Hello,

Our robotics lab trains software for walking and carrying, and we need machines to gather the data on: an electric, two-legged humanoid research robot with 19 driven axes. We would take about ten a year. It works without hands. Its arms push things and carry boxes between them.

It should weigh 42 kg and stand no taller than 1.7 m. Each arm holds 3 kg out level and reaches at least 650 mm from the shoulder. The knees bend past 110° for a deep crouch. Staff teach motions by guiding the limbs, so every joint must give way to a hand, powered or not. It walks on flat, dry indoor floors at up to 30 °C, for 1.2 hours on a charge at 400 W on average, from 48 V. We want to charge it in place, and also to change the battery between sessions.

It always works under our travelling gantry, whose hook takes a DIN 580 M10 eye. It may sink when the power is cut. The chain is slack while it walks, so now and then it will land on its back, and it should carry on afterwards without repair. We need one stop on the robot and one by radio, and neither may let it start again by itself.

The head carries the stereo camera that we already use, with 70 mm between its lenses. For visitors the robot wears our black cotton T-shirt, size XL. You may cut holes in it.

Parts and machining should stay below €40,000 a robot. The maker is a small machining shop with three-axis mills, and two fitters build each robot. It can't pay for tooling that ten robots a year won't carry.

Regards,
Head of the motion lab

# The design

**What the brief loads**

1. **Weight.** The links add up to about 48 kg: trunk 10, pelvis 4.7, two legs at 11.2, two arms at 5.5. That is over the 42 kg asked, so I size everything for 48 kg, or 471 N.

2. **Worst cases.**
   - Hip roll on one leg: the body hangs 160 mm inside the hip, 471 N × 0.16 m = 75 N m.
   - Shoulder: 3 kg on a level arm, 3 × 9.81 × 0.693 = 20.4 N m, plus about 9 for the arm.
   - Elbow: 3 × 9.81 × 0.338 = 9.9 N m, plus about 1 for the forearm.
   - A fall on the back: I take ten times the weight, 4.7 kN.

**Sharing out 19 axes**

3. **Five a leg, four an arm, one waist.** Six a leg would leave three an arm, and the forearm could no longer swing inward to hold a box. So the ankle has no roll axis. Instead the sole is a half-round bar of 24 mm radius on which the foot rocks, by about 23° before a lug touches the floor. The price is that sideways balance comes from hip roll and stepping.

4. **Hips 320 mm apart.** Two pitch drives, 70 mm long, lie back to back round a 29 mm keel, which puts their outputs 85 mm from the middle. The roll drive needs 75 mm more: a 10 mm pad, 6 mm for screw heads and half of a 118 mm drum. Pitch, roll and yaw then meet in one point. Narrower hips would ease the roll torque, but these drives don't fit in them.

**Joints that yield to a hand**

5. **One planetary stage of 9 to 1.** A strain-wave gear of 50 to 1 would need a smaller motor, but the rotor's inertia felt at the limb grows with the square of the ratio, (50/9)² = 31 times. It also costs more, 19 times over. The gears have 12, 42 and 96 teeth: 1 + 96/12 = 9. There are no brakes, since the robot may sink when the power is cut.

6. **A wide, flat motor.** With so low a ratio the motor must give the torque. The large one needs 40 / 9 / 0.95 = 4.7 N m rated. Its 96 mm gap diameter and 16 mm stack do that at 4.7 / (π × 0.096 × 0.016 × 0.048) = 20 kPa of shear. The magnets run outside the stator, where the radius is greatest.

7. **Three diameters, two gear sets, two boards.** This serves the price: 190 drives a year share tools and jigs.

| Drive | Joints | Rated / peak, N m |
|---|---|---|
| 118 x 70 | hip pitch, hip yaw, knee | 40 / 120 |
| 118 x 78 | hip roll | 60 / 120 |
| 100 x 61 | waist, ankle | 20 / 60 |
| 100 x 67 | shoulder pitch and roll | 30 / 60 |
| 90 x 61 | upper-arm yaw, elbow | 11 / 36 |

   Hip roll and shoulders get half as much stack again at the same diameter. A bigger drum would have widened the hips.

8. **Torque in the legs.** The knee's 40 N m holds the weight 85 mm off its axis (40 / 471). The ankle reaches its 60 N m peak with the weight 127 mm ahead, before the toe at 148 mm.

9. **Output bearings.** A crossed roller bearing takes tilting in 8 mm of width. The hip yaw bearing carries the leg alone. With hip pitch and roll both at their peak, 170 N m tilts it: 2 × 170 / 0.078 + 0.44 × 471 = 4.6 kN against 9.8 kN. Hip roll, knee, ankle, shoulder roll and elbow are forks, with a plain flanged bush opposite the output.

10. **The knee drive sits on the knee.** A drive higher up with a parallel rod would lighten the swinging leg. Over 130° of travel, though, its lever falls to cos 65° = 42% at both ends.

**Links from plate**

11. **Screwed 6061 plates, mostly 8 mm.** Castings need patterns that ten sets won't pay for, and a welded frame needs jigs and machining afterwards. Plates suit a three-axis mill. Steps 1.5 mm deep locate them on each other, and pockets leave 2 mm skins where the load is light. Nylon covers close the legs.

12. **The trunk is a box.** Two 3 mm plates stand 108 mm apart. The battery lies low between them, and its two side gates are also the belly's shear panels. Zigzag braces stiffen the chest.

**Hanging and falling**

13. **The eye** stands on a tongue of the shoulder beam, 50 mm wide and 8 mm thick. Hanging still: 471 × 18 / 533 = 16 MPa at its root.

14. **Two aluminium skids** take the trunk's landing and stand 7 mm behind the stop button. They pass the blow into the braces and the beam, not into the printed guard. Whether their 10 x 12 mm bars bear the 4.7 kN has still to be worked out.

**Power, stops and cables**

15. **Battery** of 48 V and 12 Ah: 576 Wh / 400 W = 1.4 h. It is charged through a socket on the back, and slides out sideways once the shirt is lifted, the battery's cable is unplugged and the right gate's six screws are out.

16. **Stops.** The stop button, the radio receiver and a self-holding relay lie in series with the contactor's coil. Only the start switch arms it again.

17. **Cables** run from drive to drive in outside loops, each clipped on both sides of the joint or pair of joints that it crosses. Hollow joints would need larger bearings. The cables are crimped together inside each plug's hood, so that a plug carries only its own drive's current. The hood's saddles take the pull.

**Making**

- Housings, hubs, covers, carriers, collars: turned, then drilled and milled. Housings, hubs, covers and collars are 6061, carriers 7075.
- Link plates: milled from flat 6061. Trunk plates, gates and pelvis ties: laser-cut.
- Sun and planets: 16MnCr5, hobbed, case-hardened, ground on their seats. Ring gear: 42CrMo4, broached.
- Leg covers, guards, head, hand balls, hoods: PA12, sintered in powder, with no moulds.
- Soles: rubber, pressed in one simple two-part mould.
- Bought: motor parts, bearings, pins, battery, computer, contactor, converter, switches, fans, camera, eye.

**Assembly and service**

1. Build the drives: output and lock ring, ring gear, planets and their plate, motor, sense rod, board, cover.
2. Pelvis: waist drive on the deck, then cheeks with their pitch drives, keel and ties.
3. Screw each hip's roll bracket and roll drive to its pitch output, then hang the leg, built on the bench, from the roll drive.
4. Trunk: base, front plate, tray, braces, back plate, shoulders, beam with head, skids, guards, then battery and gates.
5. Arms; then the shirt.

The harness is finished on the bench and plugged in as each limb is built. The roll drive covers the screws of its bracket's pad, so a limb comes off only in reverse order. Two fitters can lift every group, as none outweighs a leg's 11.2 kg.

**Check**

| Target | Verdict |
|---|---|
| 19 axes | Met |
| 42 kg | Missed: about 48 kg |
| 1.7 m tall | Met: 1,526 mm with straight legs |
| 3 kg held level | To be tested: about 29 of 30 N m at the shoulder, about 11 of 11 at elbow and arm yaw |
| Reach 650 mm | Met: 737 mm |
| Pushes, carries boxes | Not shown: with bent elbows arm yaw presses with 11 / 0.338 = 33 N a hand, through bare nylon balls. I need the heaviest box's weight from the lab; the balls may need rubber |
| Knee past 110° | Met: 130°. With the shins leaning 45°, a crouch on both legs asks up to 235 × 0.22 = 52 N m a knee, rated 40, so it can't be held for long |
| Yields to a hand | Not yet met: with no end stops, a guiding hand can turn a joint until its cable tears. The force that each joint takes is to be tested |
| Flat, dry floor, 30 °C | To be tested: hip roll's winding may run some 50 to 60 K warmer |
| 48 V, 400 W, 1.2 h | 48 V met; 1.4 h by capacity, to be tested |
| Charging in place, battery change | Met: 12 Ah at 2 A, so at least 6 h; six screws free the battery |
| M10 eye | Met: rated 230 kg; the jerk of a drop into the slack chain is to be tested |
| Falls on its back | Not yet met: the cables' loops behind hips and pelvis stand out, unguarded. To be tested once they have their bows, as the knees stand out as well |
| Two stops, no restart | Met by the circuit; to be proved on each robot |
| Camera, 70 mm | Lenses 70 mm apart: met. The outline and screw holes of the lab's camera are assumed, so I must ask for its drawing |
| T-shirt | Drawn with holes for skids, stop button and charge socket; the two switches are pressed through the cloth. An XL has yet to be tried on over shoulders and elbows |
| €40,000 | Not costed, so quotes must come in before release; shared drives, one gear stage and plate links serve it |
| Little tooling | Not costed, to be quoted too: one mould, for the sole, and the gears' hobs and broaches, which 190 drives a year share |

These points stay open as well:

- Standing still on one leg asks 75 N m of hip roll, rated 60, so the winding's thermistor limits the time. I have to measure how long, and ask the lab if it will do.
- Hip yaw runs close to its 40 N m on bent legs; its mean load over a stride has to be worked out.
- The driver boards still need a bench test at peak current, 64 A in the large drives.
- Falls forward or sideways land on printed covers and the arms. The lab must say whether the robot has to survive these too.

**Joints that overturn, bare cable loops and 6 kg too much**

The model that follows has neither of the two changes below yet. Both hold up its release, and so do the lab's answers on weight, boxes, camera and other falls.

- No joint has metal stops at the ends of its range; only the controller keeps it there. With the power off a guiding hand can turn most of them until a cable tears, so all need such stops, worked out for the drive's peak torque and for the blow of a swinging limb.
- A fall on the back can crush the cables' loops behind the hips and the pelvis, so a bow behind each hip, and one on the pelvis for falls with the thighs forward, must keep the floor off them. Their strength and their room over the travel of legs and waist have to be worked out, and they add weight.
- A question to the lab: will about 48 kg do, with the stops and bows on top? I know of no cheap way to take out 6 kg.

design.py (build123d, millimetres) builds the pieces and their assembly, and ends with product, the parts list, where each made piece names the folder of its shop programs. Its other words: bodies: what moves as one, the first standing still; joins: how the copies of a body hold; joints: a tree, each at 0 in the pose drawn; couples: gears, screws, belts and cables; cables: drawn only; order: each copy with the way it comes from, and how far; show: about six seconds of the product at work; slings: cloth or cord fast to two bodies; yearly: how many are made in a year; spec: the ratings, loads, sizes and flows of such a product; drives: what moves each axis; tools: tool points with their payload; balances: it walks, flies, swims or balances; tolerances: datums, sizes and fits that matter, by piece. Part 1 of 5:

FILE: design.py
"""Research humanoid with 19 quasi-direct-drive axes. In each link's frame x is the robot's left, y backward, z up; limb pieces are drawn for the left side."""

from collections import defaultdict
from dataclasses import dataclass, replace
from functools import cache
from math import acos, atan2, copysign, cos, degrees, exp, hypot, pi, radians, sin, tan

from build123d import *


# ---------------------------------------------------------------- skeleton
LEFT, RIGHT = 1, -1
HAND = {LEFT: "left", RIGHT: "right"}
HIP_X = 160  # middle to the hip's roll axis
HIP_PITCH_X = 85  # middle to the output face of the pitch drive
HIP_YAW_Z = -86  # output face of the yaw drive
KNEE_Y, KNEE_Z = 70, -382  # the knee lies behind the thigh's axis
SHIN = 310
ANKLE_HEIGHT = 82
WAIST_Z = 126  # output face of the waist drive over the hip axis
SHOULDER_X, SHOULDER_Z = 255, 574
SHOULDER_PITCH_X = 191
ARM_YAW_Z = -72
UPPER_ARM = 355
FOREARM_Y, FOREARM = 22, 338  # the tube lies off the elbow's axis; to the centre of the ball

WAIST_POSE = 10
POSE = {RIGHT: {"hip pitch": 29, "hip roll": 1, "hip yaw": -2, "knee": 50, "ankle": 21, "shoulder pitch": 13, "shoulder roll": 24, "arm yaw": -96, "elbow": 73},
        LEFT: {"hip pitch": 22, "hip roll": 19, "hip yaw": 32, "knee": 51.2, "ankle": 25, "shoulder pitch": 17, "shoulder roll": 20, "arm yaw": -95, "elbow": 69}}
RANGE = {"waist": (-90, 90), "hip pitch": (-40, 100), "hip roll": (-15, 40), "hip yaw": (-60, 60), "knee": (0, 130), "ankle": (-30, 45),
         "shoulder pitch": (-150, 150), "shoulder roll": (-10, 120), "arm yaw": (-100, 100), "elbow": (0, 130)}  # from the straight stance

# ---------------------------------------------------------------- screws and fits
PITCH = {3: 0.5, 4: 0.7, 5: 0.8, 6: 1.0, 10: 1.5}
CLEARANCE = {3: 3.4, 4: 4.5, 5: 5.5, 6: 6.6, 10: 11}
COUNTERBORE = {3: 6.5, 4: 7.5, 5: 9, 6: 10.5}
CAP_HEAD = {3: 5.5, 4: 7, 5: 8.5, 6: 10}  # ISO 4762
BUTTON_HEAD = {3: (5.7, 1.65), 4: (7.6, 2.2)}  # ISO 7380
SLIP = 0.05  # off a spigot that slides home
MILLED_SLIP = 0.15  # off a large one that is milled
BOND = 0.04  # off a seat for retaining compound
PRESS = 0.04
NIP = 0.02  # on a bush or a dowel
FLOAT = 0.02  # round a bearing's outer ring, H7, which slides in and is bonded, so that its balls or rollers keep their play
ROLLER_PLAY = 0.03  # off the journal of a crossed roller bearing; the aluminium grows by that much in its steel ring at 40 K
CLAMP_GRIP = 0.06  # on the ring that clamps it
JOURNAL = 0.01  # on a shaft in a ball bearing, m5; off a needle bearing's seat, N6
SHRINK = 0.08  # on a ring gear, whose plain end drops into the housing at 100 C; its knurl is then pressed home
PILOT_PLAY = 0.01  # off the sun's ground pilot
KNURL = 5  # length of a straight knurl; it rises 0.1 a side over the size that is drawn
LEAD_IN = 0.5
DRILL_POINT = tan(radians(31)) / 2  # per mm of diameter
PLATE, PLATE_SKIN = 8, 2  # usual link plate; what a pocket leaves of it
REBATE = 1.5  # step that locates one plate on another
INSERT_D, INSERT_LENGTH = 4, 4  # M3 heat-set insert


# ---------------------------------------------------------------- joint modules
# A module's origin is its output face; the body lies toward -z, the socket toward +x.
@dataclass(frozen=True)
class Gearing:
    """A 9 to 1 planetary stage with its output bearing."""
    name: str
    module: float
    face: float  # tooth width
    ring_od: float
    head: float  # outside of the housing round the gears
    journal: float  # bore of the crossed roller bearing
    pin: float
    needle_od: float
    shank: float  # the sun's, in the rotor
    pilot: float  # on the output face
    output_pcd: float
    hollow: float  # in the carrier
    planet_holes: tuple  # diameter, radius, number
    planet_recess: tuple  # in both faces: outer diameter, depth
    washer: float  # outside of the planets' thrust washers
    posts: tuple  # of the carrier plate: diameter, radius, screw
    bearing_kn: float
    bearing_grams: float

    orbit = property(lambda g: g.module * (SUN_TEETH + PLANET_TEETH) / 2)
    bearing_od = property(lambda g: g.journal + 2 * BEARING_WIDTH)
    nose = property(lambda g: g.bearing_od + 6)
    mount_pcd = property(lambda g: g.bearing_od + 16)
    lock_thread = property(lambda g: g.bearing_od + 2)
    planet_room = property(lambda g: g.module * (RING_TEETH + 3))  # the housing's wall is sunk within it, clear of the planets' teeth
    ring_rear = property(lambda g: WALL_Z - g.face - 1)
    end = property(lambda g: CARRIER_Z - g.face - 2 * THRUST_WASHER - PLANET_PLAY - CARRIER_PLATE)  # back of the carrier plate
    web = property(lambda g: g.end - 0.6)  # front of the rotor
    hub_front = property(lambda g: g.web - SKIRT - 0.3)


@dataclass(frozen=True)
class Board:
    name: str
    radius: float
    lead_radius: float  # where the phase leads come through
    lead_step: float  # degrees between them

    screws = property(lambda b: [polar(b.radius - 4.5, a) for a in BOARD_SCREW_ANGLES])
    leads = property(lambda b: [polar(b.lead_radius, 180 + k * b.lead_step) for k in (-1, 0, 1)])
    sensor_leads = property(lambda b: [polar(b.lead_radius, a) for a in THERMISTOR_ANGLES])
    socket = property(lambda b: b.radius - 4)  # row of its pins
    plug_end = property(lambda b: b.socket + SOCKET_REACH + PLUG_LENGTH)


@dataclass(frozen=True)
class Drive:
    name: str
    gearing: Gearing
    board: Board
    od: float
    barrel: float  # outside of the housing round the rotor
    length: float
    stator_id: float
    stack: float
    overhang: float  # end windings
    slots: int
    poles: int
    hub_pocket: tuple  # inner and outer diameter
    rated: float  # N m at the output
    peak: float
    speed: float  # rad/s unloaded at 48 V
    grams: tuple  # laminations, copper, magnet ring
    longer: float = 0  # than the plain size, whose cover, board and plug hoods it shares

    size = property(lambda d: d.name.split()[0])
    back = property(lambda d: -d.length)
    bore = property(lambda d: d.od - 2 * HOUSING_WALL)
    rotor_od = property(lambda d: d.bore - 2)
    stator_od = property(lambda d: d.bore - 12)
    stack_z = property(lambda d: d.back + WINDING_Z + d.overhang)
    amps = property(lambda d: d.peak * d.speed / (EFFICIENCY * VOLTS * cos(radians(30))))  # crest of a phase at peak torque
    half = property(lambda d: (d.length + PLATE + 1) / 2)  # half of a fork's opening

    def long(self, by, stator_id, hub_pocket, grams):
        """Half as much stack again, with deeper slots: half as much rated torque again, at the same shear in the air gap and the same copper loss."""
        return replace(self, name=f"{self.name} long", longer=by, length=self.length + by, stack=self.stack + by, rated=1.5 * self.rated, stator_id=stator_id, hub_pocket=hub_pocket, grams=grams)


SUN_TEETH, PLANET_TEETH, RING_TEETH = 12, 42, 96
PRESSURE_ANGLE, SHIFT, BACKLASH = 20, 0.35, 0.04
RATIO = 1 + RING_TEETH / SUN_TEETH
VOLTS, EFFICIENCY = 48, 0.95
RECESS_CORNER = 0.5  # in the planets, against cracks in the quench
PLANET_ANGLES, POST_ANGLES = (60, 180, 300), (0, 120, 240)
LIP_Z, NOSE_Z, BEARING_Z, BEARING_WIDTH, LOCK_RING = -0.5, -1, -3, 8, 4.5
MOUNT_Z, WALL_Z = NOSE_Z - PLATE, -16  # faces of the housing's front wall
RELIEF, RELIEF_Z, RELIEF_WIDTH = 0.4, -10, 2  # ahead of the lock ring's thread
CARRIER_Z, THRUST_WASHER, PLANET_PLAY, CARRIER_PLATE = -15.5, 0.5, 0.2, 2.2
PLANET_Z, PIN_FLOOR_Z, HOLLOW_Z = CARRIER_Z - THRUST_WASHER - PLANET_PLAY / 2, -4.9, -5
PILOT_HEIGHT, DOWEL_D, DOWEL_LENGTH, DOWEL_DEPTH = 2, 5, 10, 7
KEEPER_D, KEEPER_LENGTH, KEEPER_ANGLES = 2, 5, (90, 270)  # pins behind the ring gear
RABBET, RABBET_DEPTH = 2.2, 2  # all round the ring gear's rear edge, for those pins
HOUSING_WALL, FLANGE = 5, 9  # the wall is so thick only at the rear flange, which takes the cover's screws
SEAM_Z, SEAM_WIDTH, SEAM_DEPTH = -21, 1, 0.4  # the line round each drum
WEB, YOKE_WALL, AIR_GAP = 2, 2, 0.55
RIM_FLANGE, SKIRT, SKIRT_WALL, GAP_SEAL = 1.5, 5, 1.5, 0.3  # the rotor's rim: shoulder and seat of the magnet ring
SUN_SHANK, SUN_BORE, ROTOR_BORE, ROTOR_BOSS = 12, 3.4, 6.5, 17.5
SENSE_ROD, ROD_TIP, ROD_CUP = 3, (2, 6), (5.5, 3.5)
FRONT_BEARING, REAR_BEARING = (15, 24, 5), (12, 21, 5)  # 6802, 6801
IDLER_BUSH, BUSH_FLANGE, BUSH_SINK = (15, 17, 9), (23, 1), 0.5  # ISO 3547, housing H7, shaft f7
RING_MAGNET, SENSE_MAGNET, TRACK_RADIUS = (10, 34, 2.5), (4, 2), 13.5
# heights over the module's back
COVER_FLOOR, PLATEAU_Z, COVER_Z, BOARD_Z, MAGNET_Z, HOUSING_Z, FLOOR_Z, WINDING_Z = 1.6, 4.4, 8, 9, 10.5, 11, 13, 13.8
SENSE_Z, RING_ROOM_Z, POCKET_Z = 11.4, 12.6, 15
COVER_RIM, PLATEAU_R, BACK_PILOT, BACK_PILOT_HEIGHT, BACK_PCD = 7, 27, 52, 1.5, 40
BACK_RELIEF = 0.3  # only the pilot, which holds the screws, bears on a plate
BOARD_THICK, BOARD_SCREW_ANGLES, LEAD_D = 1.6, (35, 145, 270), 2
THERMISTOR_ANGLES, THERMISTOR_LEAD = (127, 133), 0.6
SOCKET_WIDTH, SOCKET_HEIGHT, SOCKET_LENGTH, SOCKET_REACH, PLUG_LENGTH = 16, 5.2, 14, 11, 9
HOOD, HOOD_LUG, HOOD_SCREW_Z = (20, 9.4), (10, 3.5), 16.5  # the neck's width and height; the lug's width and thickness
SPLICE_LENGTH, SPLICE_SIDE, SPLICE_Z, HOOD_WALL = 24, 10.6, 6.6, 1.2  # square room for two crimps of 6 x 10 and two of 3 x 8; its middle over the module's back
SADDLE_WIDTH, SADDLE_THICK, SADDLE_LENGTH, SADDLE_LIP = 7.5, 3, 8, 1.5  # a cable is tied down on it
TWIN, JACKET_IN = 5, 2  # half the distance of two cables side by side; how far a jacket reaches into the room
STRAP_WIDTH, STRAP_THICK, STRAP_HEAD, STRAP_AT = 2.5, 1, (5, 4.7, 3.6), 3.5  # cable tie 2.5 x 100; its place along the saddle
SOCKET_PINS = [(-5.5, 1.8), (-0.5, 1.8), (3.5, 0.9), (6, 0.9)]  # y, diameter: plus, minus, CAN high, CAN low
PAD_X, PAD_SIZE = -16, (15, 36, 2.5)  # thermal pad, which the transistors squeeze to 2

LARGE_GEARS = Gearing("Large", 1.0, 10, 107, 113, 70, 8, 12, 10, 30, 48, 38, (7.5, 12.3, 7), (33.5, 3.5), 16, (11, 31, 4), 9.8, 100)
COMPACT_GEARS = Gearing("Compact", 0.7, 8, 76, 90, 50, 6, 10, 7, 20, 34, 24, (4.1, 9.1, 8), (23.5, 3), 13, (9, 22, 3), 7.2, 80)
LARGE_BOARD, COMPACT_BOARD = Board("Large", 51, 40, 12), Board("Compact", 37, 30.5, 14)
LARGE = Drive("Large", LARGE_GEARS, LARGE_BOARD, 118, 113, 70, 68, 16, 4, 36, 42, (29, 62), 40, 120, 21, (215, 125, 175))
MEDIUM = Drive("Medium", COMPACT_GEARS, COMPACT_BOARD, 100, 94, 61, 54, 11, 3, 36, 42, (28, 49), 20, 60, 20, (105, 60, 105))
SMALL = Drive("Small", COMPACT_GEARS, COMPACT_BOARD, 90, 84, 61, 46, 9, 3, 24, 28, (28, 42), 11, 36, 50, (68, 42, 85))
LARGE_LONG = LARGE.long(8, 60, (29, 54), (376, 210, 255))  # hip roll, which holds the body up at every step
MEDIUM_LONG = MEDIUM.long(6, 48, (28, 43), (184, 100, 154))  # shoulder pitch and roll, which hold the payload at arm's length


# ---------------------------------------------------------------- helpers
UP, DOWN = (Align.CENTER, Align.CENTER, Align.MIN), (Align.CENTER, Align.CENTER, Align.MAX)
X, Y, Z = Vector(1, 0, 0), Vector(0, 1, 0), Vector(0, 0, 1)


def polar(radius, angle):
    return radius * cos(radians(angle)), radius * sin(radians(angle))


def frame(origin, z, x=None):
    return Location(Plane(origin=origin, x_dir=x, z_dir=z))


def circle_of(radius, count, start=0, z=0):
    return [Pos(*polar(radius, start + 360 * k / count), z) for k in range(count)]


def facing(way, points):
    return [frame(point, way) for point in points]


def at_x(x):
    """Sketch plane with y across and z up."""
    return Plane.YZ.offset(x)


def at_y(y):
    """Sketch plane with x across and z up."""
    return Plane.XZ.offset(-y)


def at_z(z):
    return Plane.XY.offset(z)


def belt(plane, wheels):
    """The outline that a belt takes, counter-clockwise, round circles (u, v, radius); a negative radius is a hollow, zero a corner."""
    pairs = list(zip(wheels, wheels[1:] + wheels[:1]))
    normals = [degrees(atan2(b[1] - a[1], b[0] - a[0]) - acos((a[2] - b[2]) / hypot(b[0] - a[0], b[1] - a[1]))) for a, b in pairs]
    rim = lambda wheel, angle: Vector(wheel[:2]) + Vector(polar(wheel[2], angle))
    edges = []
    for (a, b), before, after in zip(pairs, normals[-1:] + normals, normals):
        turn = (after - before) % 360 if a[2] > 0 else -((before - after) % 360)
        if a[2]:
            edges.append(Edge.make_three_point_arc(rim(a, before), rim(a, before + turn / 2), rim(a, after)))
        edges.append(Edge.make_line(rim(a, after), rim(b, after)))
    return plane * Face(Wire(edges))


def polygon(plane, corners):
    return plane * Face(Wire.make_polygon(corners))


def window(plane, corners, radius=6):
    face = Face(Wire.make_polygon(corners))
    return plane * face.fillet_2d(radius, face.vertices())


def box_corners(u0, v0, u1, v1):
    return [(u0, v0), (u1, v0), (u1, v1), (u0, v1)]


def both_ways(half):
    """An outline that is symmetric about u = 0, from its right half, bottom to top."""
    return half + [(-u, *rest) for u, *rest in reversed(half) if u]


def chamfered(profile):
    """A turned profile of (diameter, z) or (diameter, z, chamfer), as plain (radius, z) corners."""
    corners = []
    for k, (d, z, *size) in enumerate(profile):
        here = Vector(d / 2, z)
        beside = [Vector(p[0] / 2, p[1]) for p in (profile[k - 1], profile[(k + 1) % len(profile)])]
        corners += [here + (p - here).normalized() * size[0] for p in beside] if size else [here]
    return [(p.X, p.Y) for p in corners]


def turned(profile):
    return polygon(Plane.XZ, chamfered(profile))


def bore(places, diameter, depth):
    """Flat-bottomed holes, down each place's -z."""
    with Locations(*places):
        Cylinder(diameter / 2, depth, align=DOWN, mode=Mode.SUBTRACT)


def drill(places, diameter, depth):
    """Blind holes that end in the point of a 118 degree drill."""
    bore(places, diameter, depth)
    with Locations(*[p * Pos(0, 0, -depth) for p in places]):
        Cone(0, diameter / 2, diameter * DRILL_POINT, align=DOWN, mode=Mode.SUBTRACT)


def cut(faces, way, depth):
    extrude(faces, depth, dir=way, mode=Mode.SUBTRACT)


@dataclass(frozen=True)
class Screws:
    """Like screws. Each place lies on the outer face of the piece that they pass through, with z pointing out; their heads are sunk by sink."""
    d: int
    length: int
    thick: float
    sink: float
    places: list
    head: str = "Cap"

    name = property(lambda s: f"{s.head} screw M{s.d}x{s.length}")
    seats = property(lambda s: [p * Pos(0, 0, -s.sink) for p in s.places])
    mouths = property(lambda s: [p * Pos(0, 0, -s.thick) for p in s.places])
    engaged = property(lambda s: s.length + s.sink - s.thick)

    def at(self, place):
        return replace(self, places=[place * p for p in self.places])

    def clear(self):
        bore([p * Pos(0, 0, 1) for p in self.places], CLEARANCE[self.d], self.thick + 1)
        if self.sink:
            bore([p * Pos(0, 0, 1) for p in self.places], COUNTERBORE[self.d] + (self.head == "Button"), self.sink + 1)

    def tap(self, through=0):
        """The threads, blind or through a wall of that thickness."""
        depth = through or round(self.engaged + 2 * PITCH[self.d], 1)
        if not through:
            drill(self.mouths, self.d - PITCH[self.d], depth + 2 * PITCH[self.d])
        bore(self.mouths, self.d, depth)


def mount_screws(drive):
    return Screws(4, 10, PLATE, 4.4, circle_of(drive.gearing.mount_pcd / 2, 8, 22.5, NOSE_Z))


def output_screws(drive, thick, sunk=True):
    length, sink = (12, max(5, thick - 4)) if sunk else (2 * thick, 0)
    return Screws(5, length, thick, sink, circle_of(drive.gearing.output_pcd / 2, 6, 30, thick))


def back_screws(drive):
    return Screws(4, 8, PLATE - BACK_PILOT_HEIGHT, 4.1, [p * Rot(180, 0, 0) for p in circle_of(BACK_PCD / 2, 4, 0, drive.back - PLATE)])


def cover_screws(drive):
    return Screws(3, 12, HOUSING_Z, 3.5, [p * Rot(180, 0, 0) for p in circle_of((drive.od - HOUSING_WALL) / 2, 4, 45, drive.back)])


def board_screws(drive):
    return Screws(3, 5, BOARD_THICK, 0, facing(-Z, [(*xy, drive.back + BOARD_Z - BOARD_THICK) for xy in drive.board.screws]))


def post_screws(gears):
    _, radius, d = gears.posts
    return Screws(d, 4 * d, CARRIER_Z - gears.end, 4.4, facing(-Z, [(*polar(radius, angle), gears.end) for angle in POST_ANGLES]))


def hood_screw(drive):
    return Screws(3, 8, HOOD_LUG[1], 0, facing(X, [(drive.od / 2 + HOOD_LUG[1], 0, drive.back + HOOD_SCREW_Z)]))


def seat_for(drive, case):
    """In a plate on a module's front: the bore for its nose, and its screws."""
    bore([case * Pos(0, 0, NOSE_Z)], drive.gearing.nose, PLATE)
    mount_screws(drive).at(case).clear()


def flange_for(drive, output, thick, sunk=True):
    """In a plate on a module's output: pilot bore, dowel hole and screws."""
    gears = drive.gearing
    bore([output * Pos(0, 0, thick)], gears.pilot, thick)
    bore([output * Pos(gears.output_pcd / 2, 0, thick)], DOWEL_D + 0.1, thick)
    output_screws(drive, thick, sunk).at(output).clear()


def back_for(drive, case):
    """In a plate on a module's back: the recess for its pilot, the seat of the idler bush, and its screws."""
    back = [case * Pos(0, 0, drive.back)]
    bore(back, BACK_PILOT, BACK_PILOT_HEIGHT)
    bore(back, IDLER_BUSH[1], PLATE)
    bore([back[0] * Pos(0, 0, BUSH_SINK - PLATE)], BUSH_FLANGE[0] + 1, BUSH_SINK)
    back_screws(drive).at(case).clear()


def idler_place(drive, case):
    """The outer face of the fork plate opposite the output, z pointing out."""
    return case * Pos(0, 0, -2 * drive.half - PLATE) * Rot(180, 0, 0)


def idler_for(drive, case):
    bore([idler_place(drive, case)], IDLER_BUSH[0], PLATE)
    bore([idler_place(drive, case)], PIVOT_HEAD[0] + 0.5, PIVOT_HEAD[1])


PIVOT_HEAD, PIVOT_LENGTH, PIVOT_BORE, PIVOT_HOLLOW, PIVOT_PLAY = (19, 1.5), 17.3, 8.5, 11, 0.03


def handed(part, side):
    with BuildPart() as piece:
        add(part if side == LEFT else mirror(part, Plane.YZ, mode=Mode.PRIVATE))
    return piece.part


@dataclass(frozen=True)
class Clip:
    """A nylon P-clip on an M4 screw; its place is the screw's hole, with z pointing out and x away from the cable."""
    d: int
    place: Location

    name = property(lambda c: f"Cable clip {c.d}")
    seat = property(lambda c: c.place * Pos(-CLIP_REACH - c.d / 2, 0, 0))
    screws = property(lambda c: Screws(4, 8, CLIP_LEGS, 0, [c.place * Pos(0, 0, CLIP_LEGS)], "Button"))

    def at(self, place):
        return replace(self, place=place * self.place)


CLIP_BAND, CLIP_WIDTH, CLIP_REACH, CLIP_LEGS = 1.2, 10, 8, 2.6


# ---------------------------------------------------------------- module pieces
def teeth(module, count, shift, root, tip, thinner, phase):
    """Involute outline between the radii root and tip, with a tooth at the angle phase."""
    alpha = radians(PRESSURE_ANGLE)
    base = module * count / 2 * cos(alpha)
    half = (pi / 2 + 2 * shift * tan(alpha) - thinner / module) / count + tan(alpha) - alpha
    flank = lambda r: degrees(half - tan(acos(min(base / r, 1))) + acos(min(base / r, 1)))
    foot, edges = max(base, root), []
    for k in range(count):
        middle = phase + 360 * k / count
        spot = lambda r, way, turn=0: polar(r, middle + turn + way * flank(r))
        for way in (-1, 1):
            edges.append(Edge.make_three_point_arc(*[spot(r, way) for r in (foot, 0.6 * foot + 0.4 * tip, tip)]))
            if foot > root:
                edges.append(Edge.make_line(spot(root, way), spot(foot, way)))
        edges.append(Edge.make_three_point_arc(spot(tip, -1), polar(tip, middle), spot(tip, 1)))
        edges.append(Edge.make_three_point_arc(spot(root, 1), polar(root, middle + 180 / count), spot(root, -1, 360 / count)))
    return Face(Wire(edges))


def tip_diameter(gears, count, shift):
    return gears.module * (count + 2 + 2 * shift)


def tooth_gaps(gears, count, shift, phase, z):
    tip = tip_diameter(gears, count, shift) / 2
    wheel = teeth(gears.module, count, shift, tip - 2.25 * gears.module, tip, BACKLASH, phase)
    return at_z(z) * Face(Wire.make_circle(tip + 0.5), [wheel.outer_wire()])


def housing_profile(drive):
    g, rear, ring_end, seat = drive.gearing, drive.back + HOUSING_Z, drive.gearing.ring_rear - 1, drive.gearing.bearing_od + FLOAT
    groove = [(g.head - 2 * SEAM_DEPTH, SEAM_Z), (g.head - 2 * SEAM_DEPTH, SEAM_Z - SEAM_WIDTH), (g.head, SEAM_Z - SEAM_WIDTH)]
    return [(g.bearing_od - 5, LIP_Z), (g.nose - SLIP, LIP_Z, LEAD_IN), (g.nose - SLIP, MOUNT_Z), (g.head, MOUNT_Z, LEAD_IN), (g.head, SEAM_Z), *(groove if drive.barrel == g.head else [(drive.barrel, SEAM_Z)]),
            (drive.barrel, rear + FLANGE), (drive.od, rear + FLANGE), (drive.od, rear, 0.3), (drive.bore, rear, 0.3), (drive.bore, ring_end), (g.ring_od, ring_end, 0.3), (g.ring_od, WALL_Z),
            (g.planet_room, WALL_Z), (g.planet_room, CARRIER_Z), (g.lock_thread, CARRIER_Z), (g.lock_thread, RELIEF_Z - RELIEF_WIDTH), (g.lock_thread + RELIEF, RELIEF_Z - RELIEF_WIDTH),
            (g.lock_thread + RELIEF, RELIEF_Z), (seat, RELIEF_Z, LEAD_IN), (seat, BEARING_Z), (g.bearing_od - 5, BEARING_Z)]


def keeper_places(gears, radius):
    return [frame((*polar(radius, angle), gears.ring_rear + KEEPER_D / 2), (*polar(1, angle), 0)) for angle in KEEPER_ANGLES]


def make_housing(drive):
    gears = drive.gearing
    with BuildPart() as housing:
        revolve(turned(housing_profile(drive)), Axis.Z)
        mount_screws(drive).tap(through=MOUNT_Z - WALL_Z if gears.mount_pcd < gears.ring_od else 0)
        cover_screws(drive).tap()
        hood_screw(drive).tap(through=HOUSING_WALL + 0.5)
        bore(keeper_places(gears, drive.od / 2), KEEPER_D - NIP, (drive.od - gears.ring_od) / 2 + 1)
    return housing.part


def lock_ring_profile(gears):
    front, inner = BEARING_Z - BEARING_WIDTH, gears.journal + 9
    return [(inner, front), (gears.lock_thread, front, 0.7), (gears.lock_thread, front - LOCK_RING, 0.7), (inner, front - LOCK_RING)]


def make_lock_ring(gears):
    with BuildPart() as ring:
        revolve(turned(lock_ring_profile(gears)), Axis.Z)
        bore(circle_of(gears.journal / 2 + 6.5, 2, 0, BEARING_Z - BEARING_WIDTH), 2.1, LOCK_RING)  # for a 2 mm pin spanner
    return ring.part


def clamp_ring_profile(gears):
    inner = gears.journal - ROLLER_PLAY - CLAMP_GRIP
    return [(inner, 0), (gears.journal + 6, 0), (gears.journal + 6, BEARING_Z, 0.3), (inner, BEARING_Z, 0.3)]


def make_clamp_ring(gears):
    with BuildPart() as ring:
        revolve(turned(clamp_ring_profile(gears)), Axis.Z)
    return ring.part


def carrier_profile(gears):
    rear, shoulder = CARRIER_Z, BEARING_Z - BEARING_WIDTH
    return [(0, PILOT_HEIGHT), (gears.pilot - SLIP, PILOT_HEIGHT, LEAD_IN), (gears.pilot - SLIP, 0), (gears.journal - ROLLER_PLAY, 0, LEAD_IN), (gears.journal - ROLLER_PLAY, shoulder),
            (gears.journal + 5, shoulder), (gears.journal + 5, rear, LEAD_IN), (gears.hollow, rear, LEAD_IN), (gears.hollow, HOLLOW_Z), (0, HOLLOW_Z)]


def planet_centres(gears, z=0):
    return [Pos(*polar(gears.orbit, angle), z) for angle in PLANET_ANGLES]


def make_carrier(gears):
    seats = [p * Rot(180, 0, 0) for p in planet_centres(gears, CARRIER_Z)]
    with BuildPart() as carrier:
        revolve(turned(carrier_profile(gears)), Axis.Z)
        bore(seats, gears.pin - NIP, PIN_FLOOR_Z - CARRIER_Z)  # the pins stop on these floors
        bore(seats, 2.5, -CARRIER_Z)  # to vent them and knock the pins out
        bore([Pos(0, 0, PILOT_HEIGHT)], ROD_TIP[0], PILOT_HEIGHT - HOLLOW_Z)
        bore([Pos(gears.output_pcd / 2, 0, 0)], DOWEL_D - NIP, DOWEL_DEPTH)
        bore(circle_of(gears.output_pcd / 2, 6, 30), 5 - PITCH[5], -CARRIER_Z)
        bore(circle_of(gears.output_pcd / 2, 6, 30), 5, 12)
        post_screws(gears).tap()
    return carrier.part


def make_carrier_plate(gears):
    """It closes the carrier to a cage: its three posts are screwed down between the planets and set their end play."""
    d, radius, _ = gears.posts
    posts, eyes = [(*polar(radius, a), d / 2 + 0.5) for a in POST_ANGLES], [(*polar(gears.orbit, a), gears.washer / 2) for a in PLANET_ANGLES]
    with BuildPart() as plate:
        extrude(belt(at_z(gears.end), [wheel for pair in zip(posts, eyes) for wheel in pair]), CARRIER_PLATE, dir=Z)
        with Locations(*[(x, y, gears.end) for x, y, _ in posts]):
            Cylinder(d / 2, CARRIER_Z - gears.end, align=UP)
        bore(planet_centres(gears, gears.end + CARRIER_PLATE), gears.pin - NIP, CARRIER_PLATE)
        bore([Pos(0, 0, gears.end + CARRIER_PLATE)], gears.hollow, CARRIER_PLATE)
        post_screws(gears).clear()
    return plate.part


def rod_profile(drive):
    """It runs from the carrier through the hollow sun to the output's sensor; its shoulder sets the gap, and its cup centres the magnet."""
    (tip, reach), (cup, height), end, seat = ROD_TIP, ROD_CUP, drive.back + SENSE_Z, SENSE_MAGNET[0] + 0.1
    return [(0, HOLLOW_Z + reach), (tip + NIP, HOLLOW_Z + reach, 0.3), (tip + NIP, HOLLOW_Z), (SENSE_ROD, HOLLOW_Z), (SENSE_ROD, end + height), (cup, end + height), (cup, end),
            (seat, end), (seat, end + SENSE_MAGNET[1]), (0, end + SENSE_MAGNET[1])]


def make_sense_rod(drive):
    with BuildPart() as rod:
        revolve(turned(rod_profile(drive)), Axis.Z)
    return rod.part


def ring_teeth(gears):
    pitch = gears.module * (RING_TEETH / 2 - SHIFT)
    return teeth(gears.module, RING_TEETH, -SHIFT, pitch - 0.8 * gears.module, pitch + 1.25 * gears.module, -BACKLASH, 0)


def ring_gear_profile(gears):
    """It goes in at any angle. A knurl ahead of the rabbet carries the torque when the warm housing lets go of it, and two pins that stand in the rabbet keep it in."""
    pilot, rear, outside, floor = gears.module * (RING_TEETH - 3), gears.ring_rear, gears.ring_od + SHRINK, gears.ring_od - 2 * RABBET_DEPTH
    return [(pilot, WALL_Z), (outside, WALL_Z, LEAD_IN), (outside, rear + RABBET), (floor, rear + RABBET), (floor, rear, 0.3), (pilot, rear)]


def make_ring_gear(gears):
    with BuildPart() as ring:
        revolve(turned(ring_gear_profile(gears)), Axis.Z)
        cut(at_z(WALL_Z) * ring_teeth(gears), -Z, gears.face + 1)
    return ring.part


def planet_profile(gears):
    tip = tip_diameter(gears, PLANET_TEETH, -SHIFT)
    return [(gears.needle_od - JOURNAL, PLANET_Z, LEAD_IN), (tip, PLANET_Z), (tip, PLANET_Z - gears.face), (gears.needle_od - JOURNAL, PLANET_Z - gears.face, LEAD_IN)]


def make_planet_gear(gears, corner=RECESS_CORNER):
    rim, recess = gears.planet_recess
    with BuildPart() as planet:
        revolve(turned(planet_profile(gears)), Axis.Z)
        with BuildSketch(at_z(PLANET_Z), at_z(PLANET_Z - gears.face + recess)):  # the hub stands between the thrust washers
            Circle(rim / 2)
            Circle(gears.washer / 2, mode=Mode.SUBTRACT)
        extrude(amount=-recess, mode=Mode.SUBTRACT)
        if corner:
            fillet(planet.edges().filter_by_position(Axis.Z, PLANET_Z - gears.face + 1, PLANET_Z - 1).filter_by(GeomType.CIRCLE), corner)
        cut(tooth_gaps(gears, PLANET_TEETH, -SHIFT, 0, PLANET_Z), -Z, gears.face)
        bore(circle_of(*gears.planet_holes[1:], 0, PLANET_Z), gears.planet_holes[0], gears.face)
    return planet.part


def sun_profile(gears):
    """A knurl under the teeth takes the rotor's torque; the pilot below it centres the sun and leaves the bearing journal round it unstrained."""
    tip, knurl, pilot, end = tip_diameter(gears, SUN_TEETH, SHIFT), gears.shank + PRESS, gears.shank - PILOT_PLAY, gears.web - SUN_SHANK
    return [(SUN_BORE, WALL_Z), (tip, WALL_Z), (tip, gears.web), (knurl, gears.web), (knurl, gears.web - KNURL), (pilot, gears.web - KNURL), (pilot, end, LEAD_IN), (SUN_BORE, end)]


def make_sun_gear(gears):
    with BuildPart() as sun:
        revolve(turned(sun_profile(gears)), Axis.Z)
        cut(tooth_gaps(gears, SUN_TEETH, SHIFT, 180 / SUN_TEETH, WALL_Z), -Z, WALL_Z - gears.web)
    return sun.part


def rotor_profile(drive):
    """The closed web shuts the gear room: its flange runs in the housing as a gap seal for the grease, and is the magnet ring's shoulder."""
    g, end = drive.gearing, drive.back + MAGNET_Z
    flange, rim, seat = drive.bore - 2 * GAP_SEAL, drive.rotor_od - 2 * YOKE_WALL - BOND, drive.back + FLOOR_Z
    step = seat + REAR_BEARING[2] + 0.3  # clear of the rear bearing, which the ring magnet backs
    return [(g.shank, g.web, 0.3), (flange, g.web), (flange, g.web - RIM_FLANGE), (rim, g.web - RIM_FLANGE), (rim, g.web - SKIRT, 0.3), (ROTOR_BOSS, g.web - SKIRT),
            (ROTOR_BOSS, g.hub_front), (FRONT_BEARING[0] + JOURNAL, g.hub_front), (FRONT_BEARING[0] + JOURNAL, step, 0.3), (REAR_BEARING[0] + JOURNAL, step),
            (REAR_BEARING[0] + JOURNAL, seat, 0.3), (RING_MAGNET[0] - BOND, seat), (RING_MAGNET[0] - BOND, end, 0.3), (ROTOR_BORE, end),
            (ROTOR_BORE, g.web - SUN_SHANK - 1.5), (g.shank, g.web - SUN_SHANK - 1.5)]


def make_rotor_bell(drive):
    with BuildPart() as bell:
        revolve(turned(rotor_profile(drive)), Axis.Z)
        with BuildSketch(at_z(drive.gearing.web - WEB)):  # room for the end windings, inside the skirt
            Circle(drive.rotor_od / 2 - YOKE_WALL - SKIRT_WALL)
            Circle(ROTOR_BOSS / 2 + 1, mode=Mode.SUBTRACT)
        extrude(amount=WEB - SKIRT, mode=Mode.SUBTRACT)
    return bell.part


def hub_profile(drive):
    """The two bearings go in from opposite ends, so that the land between them holds the rotor both ways. The floor shuts the driver's room."""
    front, b, recess = drive.gearing.hub_front, drive.back, drive.od - 2 * COVER_RIM + 4
    land, rear, room = REAR_BEARING[1] - 2, b + FLOOR_Z + REAR_BEARING[2], RING_MAGNET[1] + 2
    return [(FRONT_BEARING[1] + FLOAT, front, 0.3), (drive.stator_id - BOND, front, LEAD_IN), (drive.stator_id - BOND, drive.stack_z), (drive.stator_id + 3, drive.stack_z),
            (drive.stator_id + 3, b + FLOOR_Z), (drive.bore - SLIP, b + FLOOR_Z, LEAD_IN), (drive.bore - SLIP, b + HOUSING_Z), (drive.od, b + HOUSING_Z, 0.3), (drive.od, b + COVER_Z, 0.3),
            (recess, b + COVER_Z), (recess, b + BOARD_Z), (room, b + BOARD_Z), (room, b + RING_ROOM_Z), (REAR_BEARING[1] + FLOAT, b + RING_ROOM_Z, 0.3),
            (REAR_BEARING[1] + FLOAT, rear), (land, rear), (land, front - FRONT_BEARING[2]), (FRONT_BEARING[1] + FLOAT, front - FRONT_BEARING[2])]


def make_stator_hub(drive):
    board, front = drive.board, drive.gearing.hub_front
    with BuildPart() as hub:
        revolve(turned(hub_profile(drive)), Axis.Z)
        with BuildSketch(at_z(drive.back + BOARD_Z)) as room:  # under the board, between its three bosses
            Circle(board.radius + 1)
            with Locations(*[Rot(0, 0, angle) * Pos(board.radius, 0) for angle in BOARD_SCREW_ANGLES]):
                SlotOverall(16, 7, mode=Mode.SUBTRACT)
            fillet([v for v in room.vertices() if hypot(v.X, v.Y) > board.radius], 3.5)
        extrude(amount=HOUSING_Z - BOARD_Z, mode=Mode.SUBTRACT)
        with BuildSketch(at_z(front)):
            Circle(drive.hub_pocket[1] / 2)
            Circle(drive.hub_pocket[0] / 2, mode=Mode.SUBTRACT)
        extrude(amount=drive.back + POCKET_Z - front, mode=Mode.SUBTRACT)
        bore([Pos(*xy, drive.back + FLOOR_Z) for xy in board.leads], 3.5, FLOOR_Z)  # all five leads are sealed in with silicone
        bore([Pos(*xy, drive.back + FLOOR_Z) for xy in board.sensor_leads], 2.1, FLOOR_Z)
        bore(cover_screws(drive).places, CLEARANCE[3], FLOOR_Z)
        board_screws(drive).tap(through=FLOOR_Z - BOARD_Z)
    return hub.part


def cover_profile(drive):
    """The screws' heads lie in the step round its back."""
    b, spigot, step, ledge = drive.back, drive.od - 2 * COVER_RIM + 4 - SLIP, drive.od - HOUSING_WALL - 6, drive.back + cover_screws(drive).sink
    return [(0, b + BOARD_Z - 0.1), (spigot, b + BOARD_Z - 0.1, 0.3), (spigot, b + COVER_Z), (drive.od, b + COVER_Z, 0.3), (drive.od, ledge, 0.3), (step, ledge), (step, b + BACK_RELIEF, LEAD_IN),
            (BACK_PILOT - SLIP, b + BACK_RELIEF), (BACK_PILOT - SLIP, b - BACK_PILOT_HEIGHT, LEAD_IN), (22, b - BACK_PILOT_HEIGHT), (22, b + 1), (0, b + 1)]


def make_drive_cover(drive):
    screws, rim = cover_screws(drive), drive.od / 2 - COVER_RIM
    with BuildPart() as cover:
        revolve(turned(cover_profile(drive)), Axis.Z)
        bore([Pos(0, 0, drive.back + BOARD_Z)], 2 * rim, BOARD_Z - PLATEAU_Z)
        with BuildSketch(at_z(drive.back + COVER_FLOOR)):  # trough for the tall parts, and the socket's window
            Circle(rim)
            Rectangle(drive.od, SOCKET_WIDTH + 1, align=(Align.MIN, Align.CENTER))
            Circle(PLATEAU_R, mode=Mode.SUBTRACT)
        extrude(amount=BOARD_Z, mode=Mode.SUBTRACT)
        bore(screws.places, CLEARANCE[3], COVER_Z)
        back_screws(drive).tap(through=BACK_PILOT_HEIGHT + PLATEAU_Z)
    return cover.part


def make_driver_board(board):
    """Its parts lie on top, toward the cover; the angle sensors lie underneath."""
    with BuildPart() as bare:
        Cylinder(board.radius, BOARD_THICK, align=UP)
        top = lambda points: [Pos(x, -y, BOARD_THICK) for x, y in points]
        bore(top(board.screws), 3.2, BOARD_THICK)
        bore(top(board.leads), LEAD_D + 0.2, BOARD_THICK)
        bore(top(board.sensor_leads), THERMISTOR_LEAD + 0.2, BOARD_THICK)
        for y, d in SOCKET_PINS:
            bore(top([(board.socket, -y)]), d + 0.2, BOARD_THICK)
    return bare.part


def socket_mouth(plane, grip=0):
    half, low, high = SOCKET_WIDTH / 2 - 0.8 + grip, 0.7, SOCKET_HEIGHT - 0.7
    return polygon(plane, [(-half, low), (half, low), (half, high), (1.5 - half, high), (-half, high - 1.5)])  # the cut corner keys it


def make_drive_socket():
    with BuildPart() as socket:
        extrude(polygon(at_x(SOCKET_REACH), box_corners(-SOCKET_WIDTH / 2, 0, SOCKET_WIDTH / 2, SOCKET_HEIGHT)), SOCKET_LENGTH, dir=-X)
        cut(socket_mouth(at_x(SOCKET_REACH)), -X, 7)
        for y, d in SOCKET_PINS:
            with Locations((0, y, 0)):
                Cylinder(d / 2 + 0.05, 2.4, align=DOWN)
    return socket.part


def make_drive_plug():
    with BuildPart() as plug:
        extrude(window(at_x(SOCKET_REACH), box_corners(-SOCKET_WIDTH / 2, 0, SOCKET_WIDTH / 2, SOCKET_HEIGHT), 1), PLUG_LENGTH, dir=X)
        extrude(socket_mouth(at_x(SOCKET_REACH), NIP), 6.5, dir=-X)
    return plug.part


@dataclass(frozen=True)
class Hood:
    """A plug's hood. Its cables leave the splice room across the drum, outward or over the module's back, each over a saddle of its own."""
    name: str
    drive: Drive
    cable: float  # the thickest that it takes
    exits: tuple  # each: its offset from the room's middle, its way out, and the side of the saddle on which the cable lies
    lid_way: Vector

    middle = property(lambda h: Vector(h.drive.board.plug_end + SPLICE_SIDE / 2, 0, h.drive.back + SPLICE_Z))
    lid = property(lambda h: frame(h.middle + h.lid_way * SPLICE_SIDE / 2, h.lid_way, Y))

    @property
    def saddles(self):
        """Each on its seat at the room's outer wall, with z along the cable and x toward it."""
        wall = lambda way: (SPLICE_LENGTH if way.Y else SPLICE_SIDE) / 2 + HOOD_WALL
        return [frame(self.middle + offset + way * wall(way) - side * self.cable / 2, way, side) for offset, way, side in self.exits]


ACROSS = tuple((Vector(), Y * s, X) for s in (-1, 1))
OUTWARD = tuple((Y * s * TWIN, X, -Y * s) for s in (-1, 1))
BACKWARD = tuple((Y * s * TWIN + X * 2, -Z, -X) for s in (-1, 1))
LAST = ((Vector(), X, Y),)
HIP_HOOD, KNEE_HOOD, ANKLE_HOOD = Hood("Hip", LARGE, 7, ACROSS, X), Hood("Knee", LARGE, 6, OUTWARD, -Z), Hood("Ankle", MEDIUM, 6, LAST, -Z)
TRUNK_HOOD, SHOULDER_HOOD = Hood("Trunk", MEDIUM, 7, OUTWARD, -Z), Hood("Shoulder", MEDIUM, 5, BACKWARD, X)
ARM_HOOD, ELBOW_HOOD = Hood("Arm", SMALL, 5, ACROSS, X), Hood("Elbow", SMALL, 5, LAST, -Z)
HOODS = {"waist": (TRUNK_HOOD, 7, 7), "hip pitch": (HIP_HOOD, 7, 6), "hip roll": (HIP_HOOD, 6, 6), "hip yaw": (HIP_HOOD, 6, 6), "knee": (KNEE_HOOD, 6, 6), "ankle": (ANKLE_HOOD, 6),
         "shoulder pitch": (TRUNK_HOOD, 5, 5), "shoulder roll": (SHOULDER_HOOD, 5, 5), "arm yaw": (ARM_HOOD, 5, 5), "elbow": (ELBOW_HOOD, 5)}  # with the cables' sizes


def saddle_section(z, grown=0):
    """The cable lies on its face at x = 0."""
    return window(at_z(z), box_corners(-SADDLE_THICK - grown, -SADDLE_WIDTH / 2 - grown, 0, SADDLE_WIDTH / 2 + grown), 1)


def make_plug_hood(kind):
    """The plug is potted into its neck. The cables are crimped to each other and to the plug's tails in the room behind it, so that only this drive's current passes the contacts.
    Their pull goes from the ties through the saddles to the hood's screw."""
    drive, (width, height), (lug_width, lug), outside = kind.drive, HOOD, HOOD_LUG, SPLICE_SIDE + 2 * HOOD_WALL
    end, middle = at_x(drive.board.plug_end), drive.back + BOARD_Z - BOARD_THICK - SOCKET_HEIGHT / 2
    oblong = lambda wide, high: box_corners(-wide / 2, middle - high / 2, wide / 2, middle + high / 2)
    with BuildPart() as hood:
        extrude(window(end, oblong(width, height), 1), drive.od / 3, dir=-X)
        extrude(window(at_x(drive.od / 2 + lug), box_corners(-lug_width / 2, middle, lug_width / 2, drive.back + HOOD_SCREW_Z + 4.5), 3), lug + 2, dir=-X)
        with BuildSketch(Plane(kind.lid)):
            RectangleRounded(SPLICE_LENGTH + 2 * HOOD_WALL, outside, HOOD_WALL)
        extrude(amount=-SPLICE_SIDE - HOOD_WALL)
        for saddle in kind.saddles:
            extrude(saddle * saddle_section(0), SADDLE_LENGTH, dir=Plane(saddle).z_dir)
            extrude(saddle * saddle_section(SADDLE_LENGTH - SADDLE_LIP, STRAP_THICK), SADDLE_LIP, dir=Plane(saddle).z_dir)  # the tie can't slip over this lip
        bore([Pos()], drive.od, drive.length)
        with Locations(kind.lid):
            Box(SPLICE_LENGTH, SPLICE_SIDE, SPLICE_SIDE, align=DOWN, mode=Mode.SUBTRACT)
            Box(SPLICE_LENGTH, outside + 0.6, 2 * HOOD_WALL, align=UP, mode=Mode.SUBTRACT)  # the lid's seat
        cut(window(end, oblong(SOCKET_WIDTH + 0.2, SOCKET_HEIGHT + 0.2), 1), -X, drive.od / 2)
        bore([saddle * Pos(kind.cable / 2 + 0.1, 0, 0) for saddle in kind.saddles], kind.cable + 0.4, HOOD_WALL)
        bore(hood_screw(drive).places, CLEARANCE[3], lug + 1)
    return hood.part


def make_hood_lid():
    """It is bonded on when the crimps have been tested and potted."""
    with BuildPart() as lid:
        with BuildSketch():
            RectangleRounded(SPLICE_LENGTH + 2 * HOOD_WALL, SPLICE_SIDE + 2 * HOOD_WALL, HOOD_WALL)
        extrude(amount=HOOD_WALL)
        with BuildSketch():
            RectangleRounded(SPLICE_LENGTH - 0.6, SPLICE_SIDE - 0.6, 1)
        extrude(amount=-0.4)
    return lid.part


def make_cable_tie(d):
    """Drawn tight round a saddle and its cable, with its tail cut off."""
    corners = [(u, s * (SADDLE_WIDTH / 2 - 1), 1) for u, s in ((-1, 1), (1 - SADDLE_THICK, 1), (1 - SADDLE_THICK, -1), (-1, -1))]
    loop = lambda grown: belt(at_z(STRAP_AT - STRAP_WIDTH / 2), [(u, v, r + grown) for u, v, r in [(d / 2, 0, d / 2), *corners]])
    length, width, height = STRAP_HEAD
    with BuildPart() as tie:
        extrude(loop(STRAP_THICK), STRAP_WIDTH, dir=Z)
        extrude(window(at_x(-SADDLE_THICK), box_corners(-length / 2, STRAP_AT - width / 2, length / 2, STRAP_AT + width / 2), 1), height, dir=-X)
        cut(loop(0), Z, STRAP_WIDTH)
    return tie.part


def make_ring_magnet():
    inner, outer, height = RING_MAGNET
    with BuildPart() as ring:
        revolve(turned([(inner, 0), (outer, 0), (outer, height - 1), (inner + 4, height - 1), (inner + 4, height), (inner, height)]), Axis.Z)
    return ring.part


def make_stator_core(drive):
    with BuildPart() as core:
        with BuildSketch(at_z(drive.stack_z)):
            Circle(drive.stator_od / 2)
            Circle(drive.stator_id / 2, mode=Mode.SUBTRACT)
            with PolarLocations(drive.stator_od / 2, drive.slots):
                Rectangle(2.4, 1.6, mode=Mode.SUBTRACT)  # slot mouths
        extrude(amount=drive.stack)
    return core.part


def make_stator_winding(drive):
    inner, outer = drive.stator_id / 2 + 2.5, drive.stator_od / 2 - 1.5
    with BuildPart() as winding:
        for z, way in ((drive.stack_z, -1), (drive.stack_z + drive.stack, 1)):
            with BuildSketch(at_z(z)):
                Circle(outer)
                Circle(inner, mode=Mode.SUBTRACT)
                with PolarLocations(outer, drive.slots):
                    Rectangle(2 * (outer - inner - 1), 0.6, mode=Mode.SUBTRACT)  # between the coils
            extrude(amount=way * drive.overhang)
        for leads, d in ((drive.board.leads, LEAD_D), (drive.board.sensor_leads, THERMISTOR_LEAD)):
            with Locations(*[(*xy, drive.stack_z - 1) for xy in leads]):
                Cylinder(d / 2 + 0.05, drive.stack_z - 1 - (drive.back + BOARD_Z - BOARD_THICK - 0.6), align=DOWN)
    return winding.part


def make_magnet_ring(drive):
    yoke = drive.rotor_od / 2 - YOKE_WALL
    with BuildPart() as ring:
        with BuildSketch(at_z(drive.stack_z - RIM_FLANGE)):
            Circle(drive.rotor_od / 2)
            Circle(yoke, mode=Mode.SUBTRACT)
        extrude(amount=drive.gearing.web - drive.stack_z)
        with BuildSketch(at_z(drive.stack_z)):
            Circle(yoke)
            Circle(drive.stator_od / 2 + AIR_GAP, mode=Mode.SUBTRACT)
            with PolarLocations(yoke, drive.poles):
                Rectangle(8, 1, mode=Mode.SUBTRACT)  # between the magnets
        extrude(amount=drive.stack)
    return ring.part


def pivot_profile():
    d, (head, height), hub = IDLER_BUSH[0], PIVOT_HEAD, PLATE
    return [(PIVOT_BORE, 0, 1.5), (head, 0, 0.3), (head, -height), (d + PRESS, -height), (d + PRESS, -hub), (d - PIVOT_PLAY, -hub - 0.5), (d - PIVOT_PLAY, -PIVOT_LENGTH, LEAD_IN),
            (PIVOT_HOLLOW, -PIVOT_LENGTH), (PIVOT_HOLLOW, -hub / 2), (PIVOT_BORE, -hub / 2)]


def make_pivot_pin():
    with BuildPart() as pin:
        revolve(turned(pivot_profile()), Axis.Z)
    return pin.part


# ---------------------------------------------------------------- standard parts
def make_ring(inner, outer, height, edge=0):
    """Bearing rings, magnets, pins and spacers, standing on z = 0."""
    with BuildPart() as ring:
        broken = (edge,) if edge else ()
        revolve(turned([(inner, 0), (outer, 0, *broken), (outer, height, *broken), (inner, height)]), Axis.Z)
    return ring.part


def make_inner_ring(d, od, width):
    return make_ring(d, round(d + 0.32 * (od - d), 1), width)


def make_outer_ring(d, od, width):
    return make_ring(round(d + 0.32 * (od - d), 1) + 0.4, od, width, 0.3)


def make_roller_inner_ring(gears):
    return make_ring(gears.journal, gears.journal + BEARING_WIDTH - 0.3, BEARING_WIDTH)


def make_roller_outer_ring(gears):
    return make_ring(gears.journal + BEARING_WIDTH + 0.3, gears.bearing_od, BEARING_WIDTH, 0.3)


def make_needle_bearing(gears):
    return make_ring(gears.pin + 0.04, gears.needle_od, gears.face, 0.3)


def make_thrust_washer(gears):
    return make_ring(gears.pin + 0.1, gears.washer, THRUST_WASHER)

def make_idler_bush():
    (d, od, length), (flange, thick) = IDLER_BUSH, BUSH_FLANGE
    with BuildPart() as bush:
        revolve(turned([(d, thick, 0.3), (flange, thick), (flange, 0), (od + NIP, 0), (od + NIP, thick - length, 0.3), (d, thick - length)]), Axis.Z)
    return bush.part


def make_pin(d, length):
    return make_ring(0, d, length, min(d / 10, 0.4))


def make_cap_screw(d, length):
    with BuildPart() as screw:
        revolve(turned([(0, -length), (d, -length, 0.12 * d), (d, 0), (CAP_HEAD[d], 0), (CAP_HEAD[d], d, 0.1 * d), (0, d)]), Axis.Z)
        with BuildSketch(at_z(d)):
            RegularPolygon({3: 2.5, 4: 3, 5: 4, 6: 5}[d] / 2, 6, major_radius=False)
        extrude(amount=-0.55 * d, mode=Mode.SUBTRACT)
    return screw.part


def make_button_screw(d, length):
    head, height = BUTTON_HEAD[d]
    with BuildPart() as screw:
        revolve(turned([(0, -length), (d, -length, 0.12 * d), (d, 0), (head, 0), (head, 0.15 * height), (0.91 * head, 0.4 * height), (0.42 * head, height), (0, height)]), Axis.Z)
        with BuildSketch(at_z(height)):
            RegularPolygon({3: 2, 4: 2.5}[d] / 2, 6, major_radius=False)
        extrude(amount=-0.6 * height, mode=Mode.SUBTRACT)
    return screw.part


def make_insert():
    with BuildPart() as insert:
        revolve(turned([(3, 0), (INSERT_D, 0), (INSERT_D, -INSERT_LENGTH), (3, -INSERT_LENGTH)]), Axis.Z)
    return insert.part


def make_cable_clip(d):
    middle, bend, hole = d / 2 + CLIP_BAND / 2, 1 + CLIP_BAND / 2, CLIP_REACH + d / 2
    axis, leg = d / 2 + CLIP_BAND, CLIP_LEGS - CLIP_BAND / 2
    fall = 90 - degrees(acos((axis - leg - bend) / (middle + bend)))
    knee = polar(middle + bend, fall)[0]
    with BuildPart() as clip:
        with BuildLine(Plane.XZ) as path:
            Line((hole + 5, CLIP_BAND / 2), (0, CLIP_BAND / 2))
            CenterArc((0, axis), middle, -90, -270 - fall)
            CenterArc((knee, leg + bend), bend, 180 - fall, 90 + fall)
            Line((knee, leg), (hole + 5, leg))
        with BuildSketch(Plane(origin=(hole + 5, 0, CLIP_BAND / 2), x_dir=Y, z_dir=-X)):
            Rectangle(CLIP_WIDTH, CLIP_BAND)
        sweep(path=path.line)
        bore([Pos(hole, 0, CLIP_LEGS)], 4.4, CLIP_LEGS)
        fillet(clip.edges().filter_by(Axis.Z).group_by(Axis.X)[-1], 4)
    return clip.part


def make_slab(width, depth, height, radius):
    """Pads and plain cases, standing on z = 0."""
    with BuildPart() as slab:
        with BuildSketch():
            RectangleRounded(width, depth, radius)
        extrude(amount=height)
    return slab.part


# ---------------------------------------------------------------- pelvis
PELVIS_Y = LARGE.od / 2 + 0.5
CHEEK_X = HIP_PITCH_X + MOUNT_Z
DECK_Z = WAIST_Z + MOUNT_Z
KEEL_X, KEEL_TOP, KEEL_FLOOR = HIP_PITCH_X - LARGE.length - 0.5, 42, -54.5
TIE, TIE_X = 4, 88
IMU, IMU_PLACE = (22, 40, 12), frame((0, PELVIS_Y + TIE, 50), Y, Z)  # on the rear tie, under the shirt

WAIST_CASE = frame((0, 0, WAIST_Z), Z, Y)
HIP_PITCH_CASE = frame((HIP_PITCH_X, 0, 0), X, (0, 1, -1))
DECK_SCREWS = Screws(4, 12, PLATE, 4.4, facing(Z, [(CHEEK_X + PLATE / 2, y, DECK_Z + PLATE) for y in (-42, -14, 14, 42)]))
TIE_SCREWS = Screws(4, 12, TIE, 0, facing(-Y, [(x, -PELVIS_Y - TIE, z) for x in (-CHEEK_X - PLATE / 2, CHEEK_X + PLATE / 2) for z in (50, 61, 108)]), "Button")
KEEL_SCREWS = Screws(4, 12, TIE, 0, facing(-Y, [(x, -PELVIS_Y - TIE, 34) for x in (-8, 8)]), "Button")
IMU_SCREWS = Screws(3, 8, 4, 0, [Pos(0, y, 4) for y in (-16, 16)])
ABOUT = Rot(0, 0, 180)  # turns a left or front piece into the right or rear one
KEEL_CLIP = Clip(6, frame((7, -10, -PELVIS_Y), -Z, -X))
TIE_CLIPS = [Clip(d, frame((x, PELVIS_Y + TIE, z), Y, way)) for d, x, z, way in ((7, 67, 92, -X), (7, -67, 92, X), (4, -67, 74, -X))]  # left leg, right leg, inertial sensor


def make_pelvis_deck():
    with BuildPart() as deck:
        extrude(window(at_z(DECK_Z), box_corners(-TIE_X + 2, -PELVIS_Y, TIE_X - 2, PELVIS_Y), 4), PLATE, dir=Z)
        seat_for(MEDIUM, WAIST_CASE)
        for turn in (Pos(), ABOUT):
            DECK_SCREWS.at(turn).clear()
            cut(turn * belt(at_z(DECK_Z), [(64, -36, 6), (64, 36, 6), (48, 36, 6), (0, 0, -52), (48, -36, 6)]), Z, PLATE)
    return deck.part


def make_pelvis_cheek():
    plane = at_x(CHEEK_X)
    with BuildPart() as cheek:
        extrude(belt(plane, [(0, 0, PELVIS_Y), (PELVIS_Y, DECK_Z, 0), (-PELVIS_Y, DECK_Z, 0)]), PLATE, dir=X)
        seat_for(LARGE, HIP_PITCH_CASE)
        cut(window(plane, box_corners(-38, 72, 38, 102), 10), X, PLATE)
        DECK_SCREWS.tap()
        TIE_SCREWS.tap()
        TIE_SCREWS.at(ABOUT).tap()
    return cheek.part


def make_pelvis_tie():
    plane = at_y(-PELVIS_Y)
    with BuildPart() as tie:
        extrude(window(plane, both_ways([(16, 0), (62, 36), (TIE_X, 44), (TIE_X, DECK_Z + PLATE)]), 5), TIE, dir=-Y)
        cut(window(plane, box_corners(-60, 58, 60, 108), 12), -Y, TIE)
        TIE_SCREWS.clear()
        KEEL_SCREWS.clear()
        for screws in (IMU_SCREWS.at(IMU_PLACE), *[clip.screws for clip in TIE_CLIPS]):
            screws.at(ABOUT).tap(through=TIE)
    return tie.part


def make_pelvis_keel():
    plane = at_x(-KEEL_X)
    with BuildPart() as keel:
        extrude(polygon(plane, both_ways([(26, -PELVIS_Y), (46, -42), (PELVIS_Y, -16), (PELVIS_Y, KEEL_TOP)])), 2 * KEEL_X, dir=X)
        cut(window(plane, both_ways([(26, KEEL_FLOOR), (43.5, -39.5), (56.5, -15), (56.5, 22), (46, 28), (46, KEEL_TOP - 3)]), 6.5), X, 2 * KEEL_X)
        KEEL_SCREWS.tap()
        KEEL_SCREWS.at(ABOUT).tap()
        for screws in (KEEL_CLIP.screws, across(KEEL_CLIP.screws)):
            screws.tap(through=PELVIS_Y + KEEL_FLOOR)
    return keel.part


def make_inertial_sensor():
    with BuildPart() as sensor:
        extrude(window(Plane.XY, box_corners(-IMU[0] / 2, -IMU[1] / 2, IMU[0] / 2, IMU[1] / 2), 3), 4, dir=Z)
        extrude(window(Plane.XY, box_corners(-IMU[0] / 2, -11, IMU[0] / 2, 11), 1), IMU[2], dir=Z)
        IMU_SCREWS.clear()
    return sensor.part


# ---------------------------------------------------------------- hips and shoulders: pitch, roll and yaw through one point
@dataclass(frozen=True)
class Gimbal:
    pitch_drive: Drive
    drive: Drive  # roll
    yaw_drive: Drive
    reach: float  # centre to the pitch output
    front_y: float  # centre to the roll output
    pad: float
    pad_z: float  # half height
    yaw_z: float
    base: float  # thickness of the yoke's base
    base_x: float
    front: float  # thickness of the yoke's driven plate
    outline: tuple  # of that plate, right half
    collar: tuple  # diameters: band, tube, the tube's bore, the band's bore
    band_z: float
    bulkhead_z: float  # underside
    radial: range  # angles of the screws round the collar
    key_angle: float  # of the dowel that clocks the bulkhead in the collar
    plate_y: float  # half width of the limb's plates where they meet the bulkhead
    plate_half: float  # their outer faces
    roll_socket: tuple
    yaw_socket: tuple
    clips: tuple  # sizes on the stay and on the collar, and the angle and way of the one there

    back_y = property(lambda g: 2 * g.drive.half - g.front_y)  # centre to the yoke's idler plate
    pitch_output = property(lambda g: frame((-g.reach, 0, 0), X, -Y))
    roll_case = property(lambda g: frame((0, -g.front_y, 0), -Y, g.roll_socket))
    roll_output = property(lambda g: frame((0, -g.front_y, 0), -Y, Z))
    yaw_output = property(lambda g: frame((0, 0, g.yaw_z), Z, -Y))
    yaw_case = property(lambda g: frame((0, 0, g.yaw_z), Z, g.yaw_socket))
    stay_screws = property(lambda g: Screws(4, 16, PLATE, 0, facing(Y, [(g.pad / 2 - g.reach, g.back_y - 1, s * (g.pad_z - k)) for s in (-1, 1) for k in (6, 17)])))
    collar_screws = property(lambda g: Screws(4, 8, (g.collar[1] - g.collar[2] + MILLED_SLIP) / 2, 0, [frame((*polar(g.collar[1] / 2, a), g.bulkhead_z + RADIAL_Z), (*polar(1, a), 0)) for a in g.radial], "Button"))
    plate_screws = property(lambda g: Screws(5, 16, BULKHEAD - REBATE, 6, facing(Z, [(g.plate_half - PLATE / 2, y, g.bulkhead_z + BULKHEAD) for y in (9 - g.plate_y, g.plate_y - 9)])))
    key = property(lambda g: frame((*polar(g.collar[1] / 2 - 0.2, g.key_angle), g.bulkhead_z + RADIAL_Z - 1), (*polar(1, g.key_angle), 0)))
    stay_clip = property(lambda g: Clip(g.clips[0], frame((g.pad / 2 + 1 - g.reach, g.back_y - 1, 0), Y, -X)))
    collar_clip = property(lambda g: Clip(g.clips[1], frame((*polar(g.collar[1] / 2, g.clips[2]), g.bulkhead_z + RADIAL_Z), (*polar(1, g.clips[2]), 0), g.clips[3])))
    collar_clip_screw = property(lambda g: replace(g.collar_clip.screws, length=10, thick=CLIP_LEGS + g.collar_screws.thick))

    def yoke_y(self, way):
        """way: -1 the driven plate in front, 1 the idler plate behind."""
        return self.back_y if way > 0 else -self.front_y

    def yoke_screws(self, way):
        thick = self.front if way < 0 else PLATE
        xs = [s * k * (self.base_x - 9) for s in (-1, 1) for k in (1, 0.4)]
        return Screws(5, 12, thick - REBATE, thick - REBATE - 3, facing(Y * way, [(round(x), self.yoke_y(way) + way * thick, self.yaw_z + self.base / 2) for x in xs]))


BULKHEAD, BULKHEAD_FLANGE, RADIAL_Z = 13, 3, 8.5  # the collar stands on the flange
PLUG_WINDOW, PLUG_WINDOW_Z = 28, 9.5
HIP = Gimbal(LARGE, LARGE_LONG, LARGE, HIP_X - HIP_PITCH_X, LARGE.half, 10, 42, HIP_YAW_Z, 12, 50, 10, ((44, -78, 8), (51, -30, 15), (51, 16, 15), (28, 47, 15)),
             (120, 123, 119, 117), -125, -187, range(18, 360, 36), 180, 36, LARGE.half - 1, (0, 0, 1), (1, 0, 0), (6, 6, 72, (*polar(1, 162), 0)))
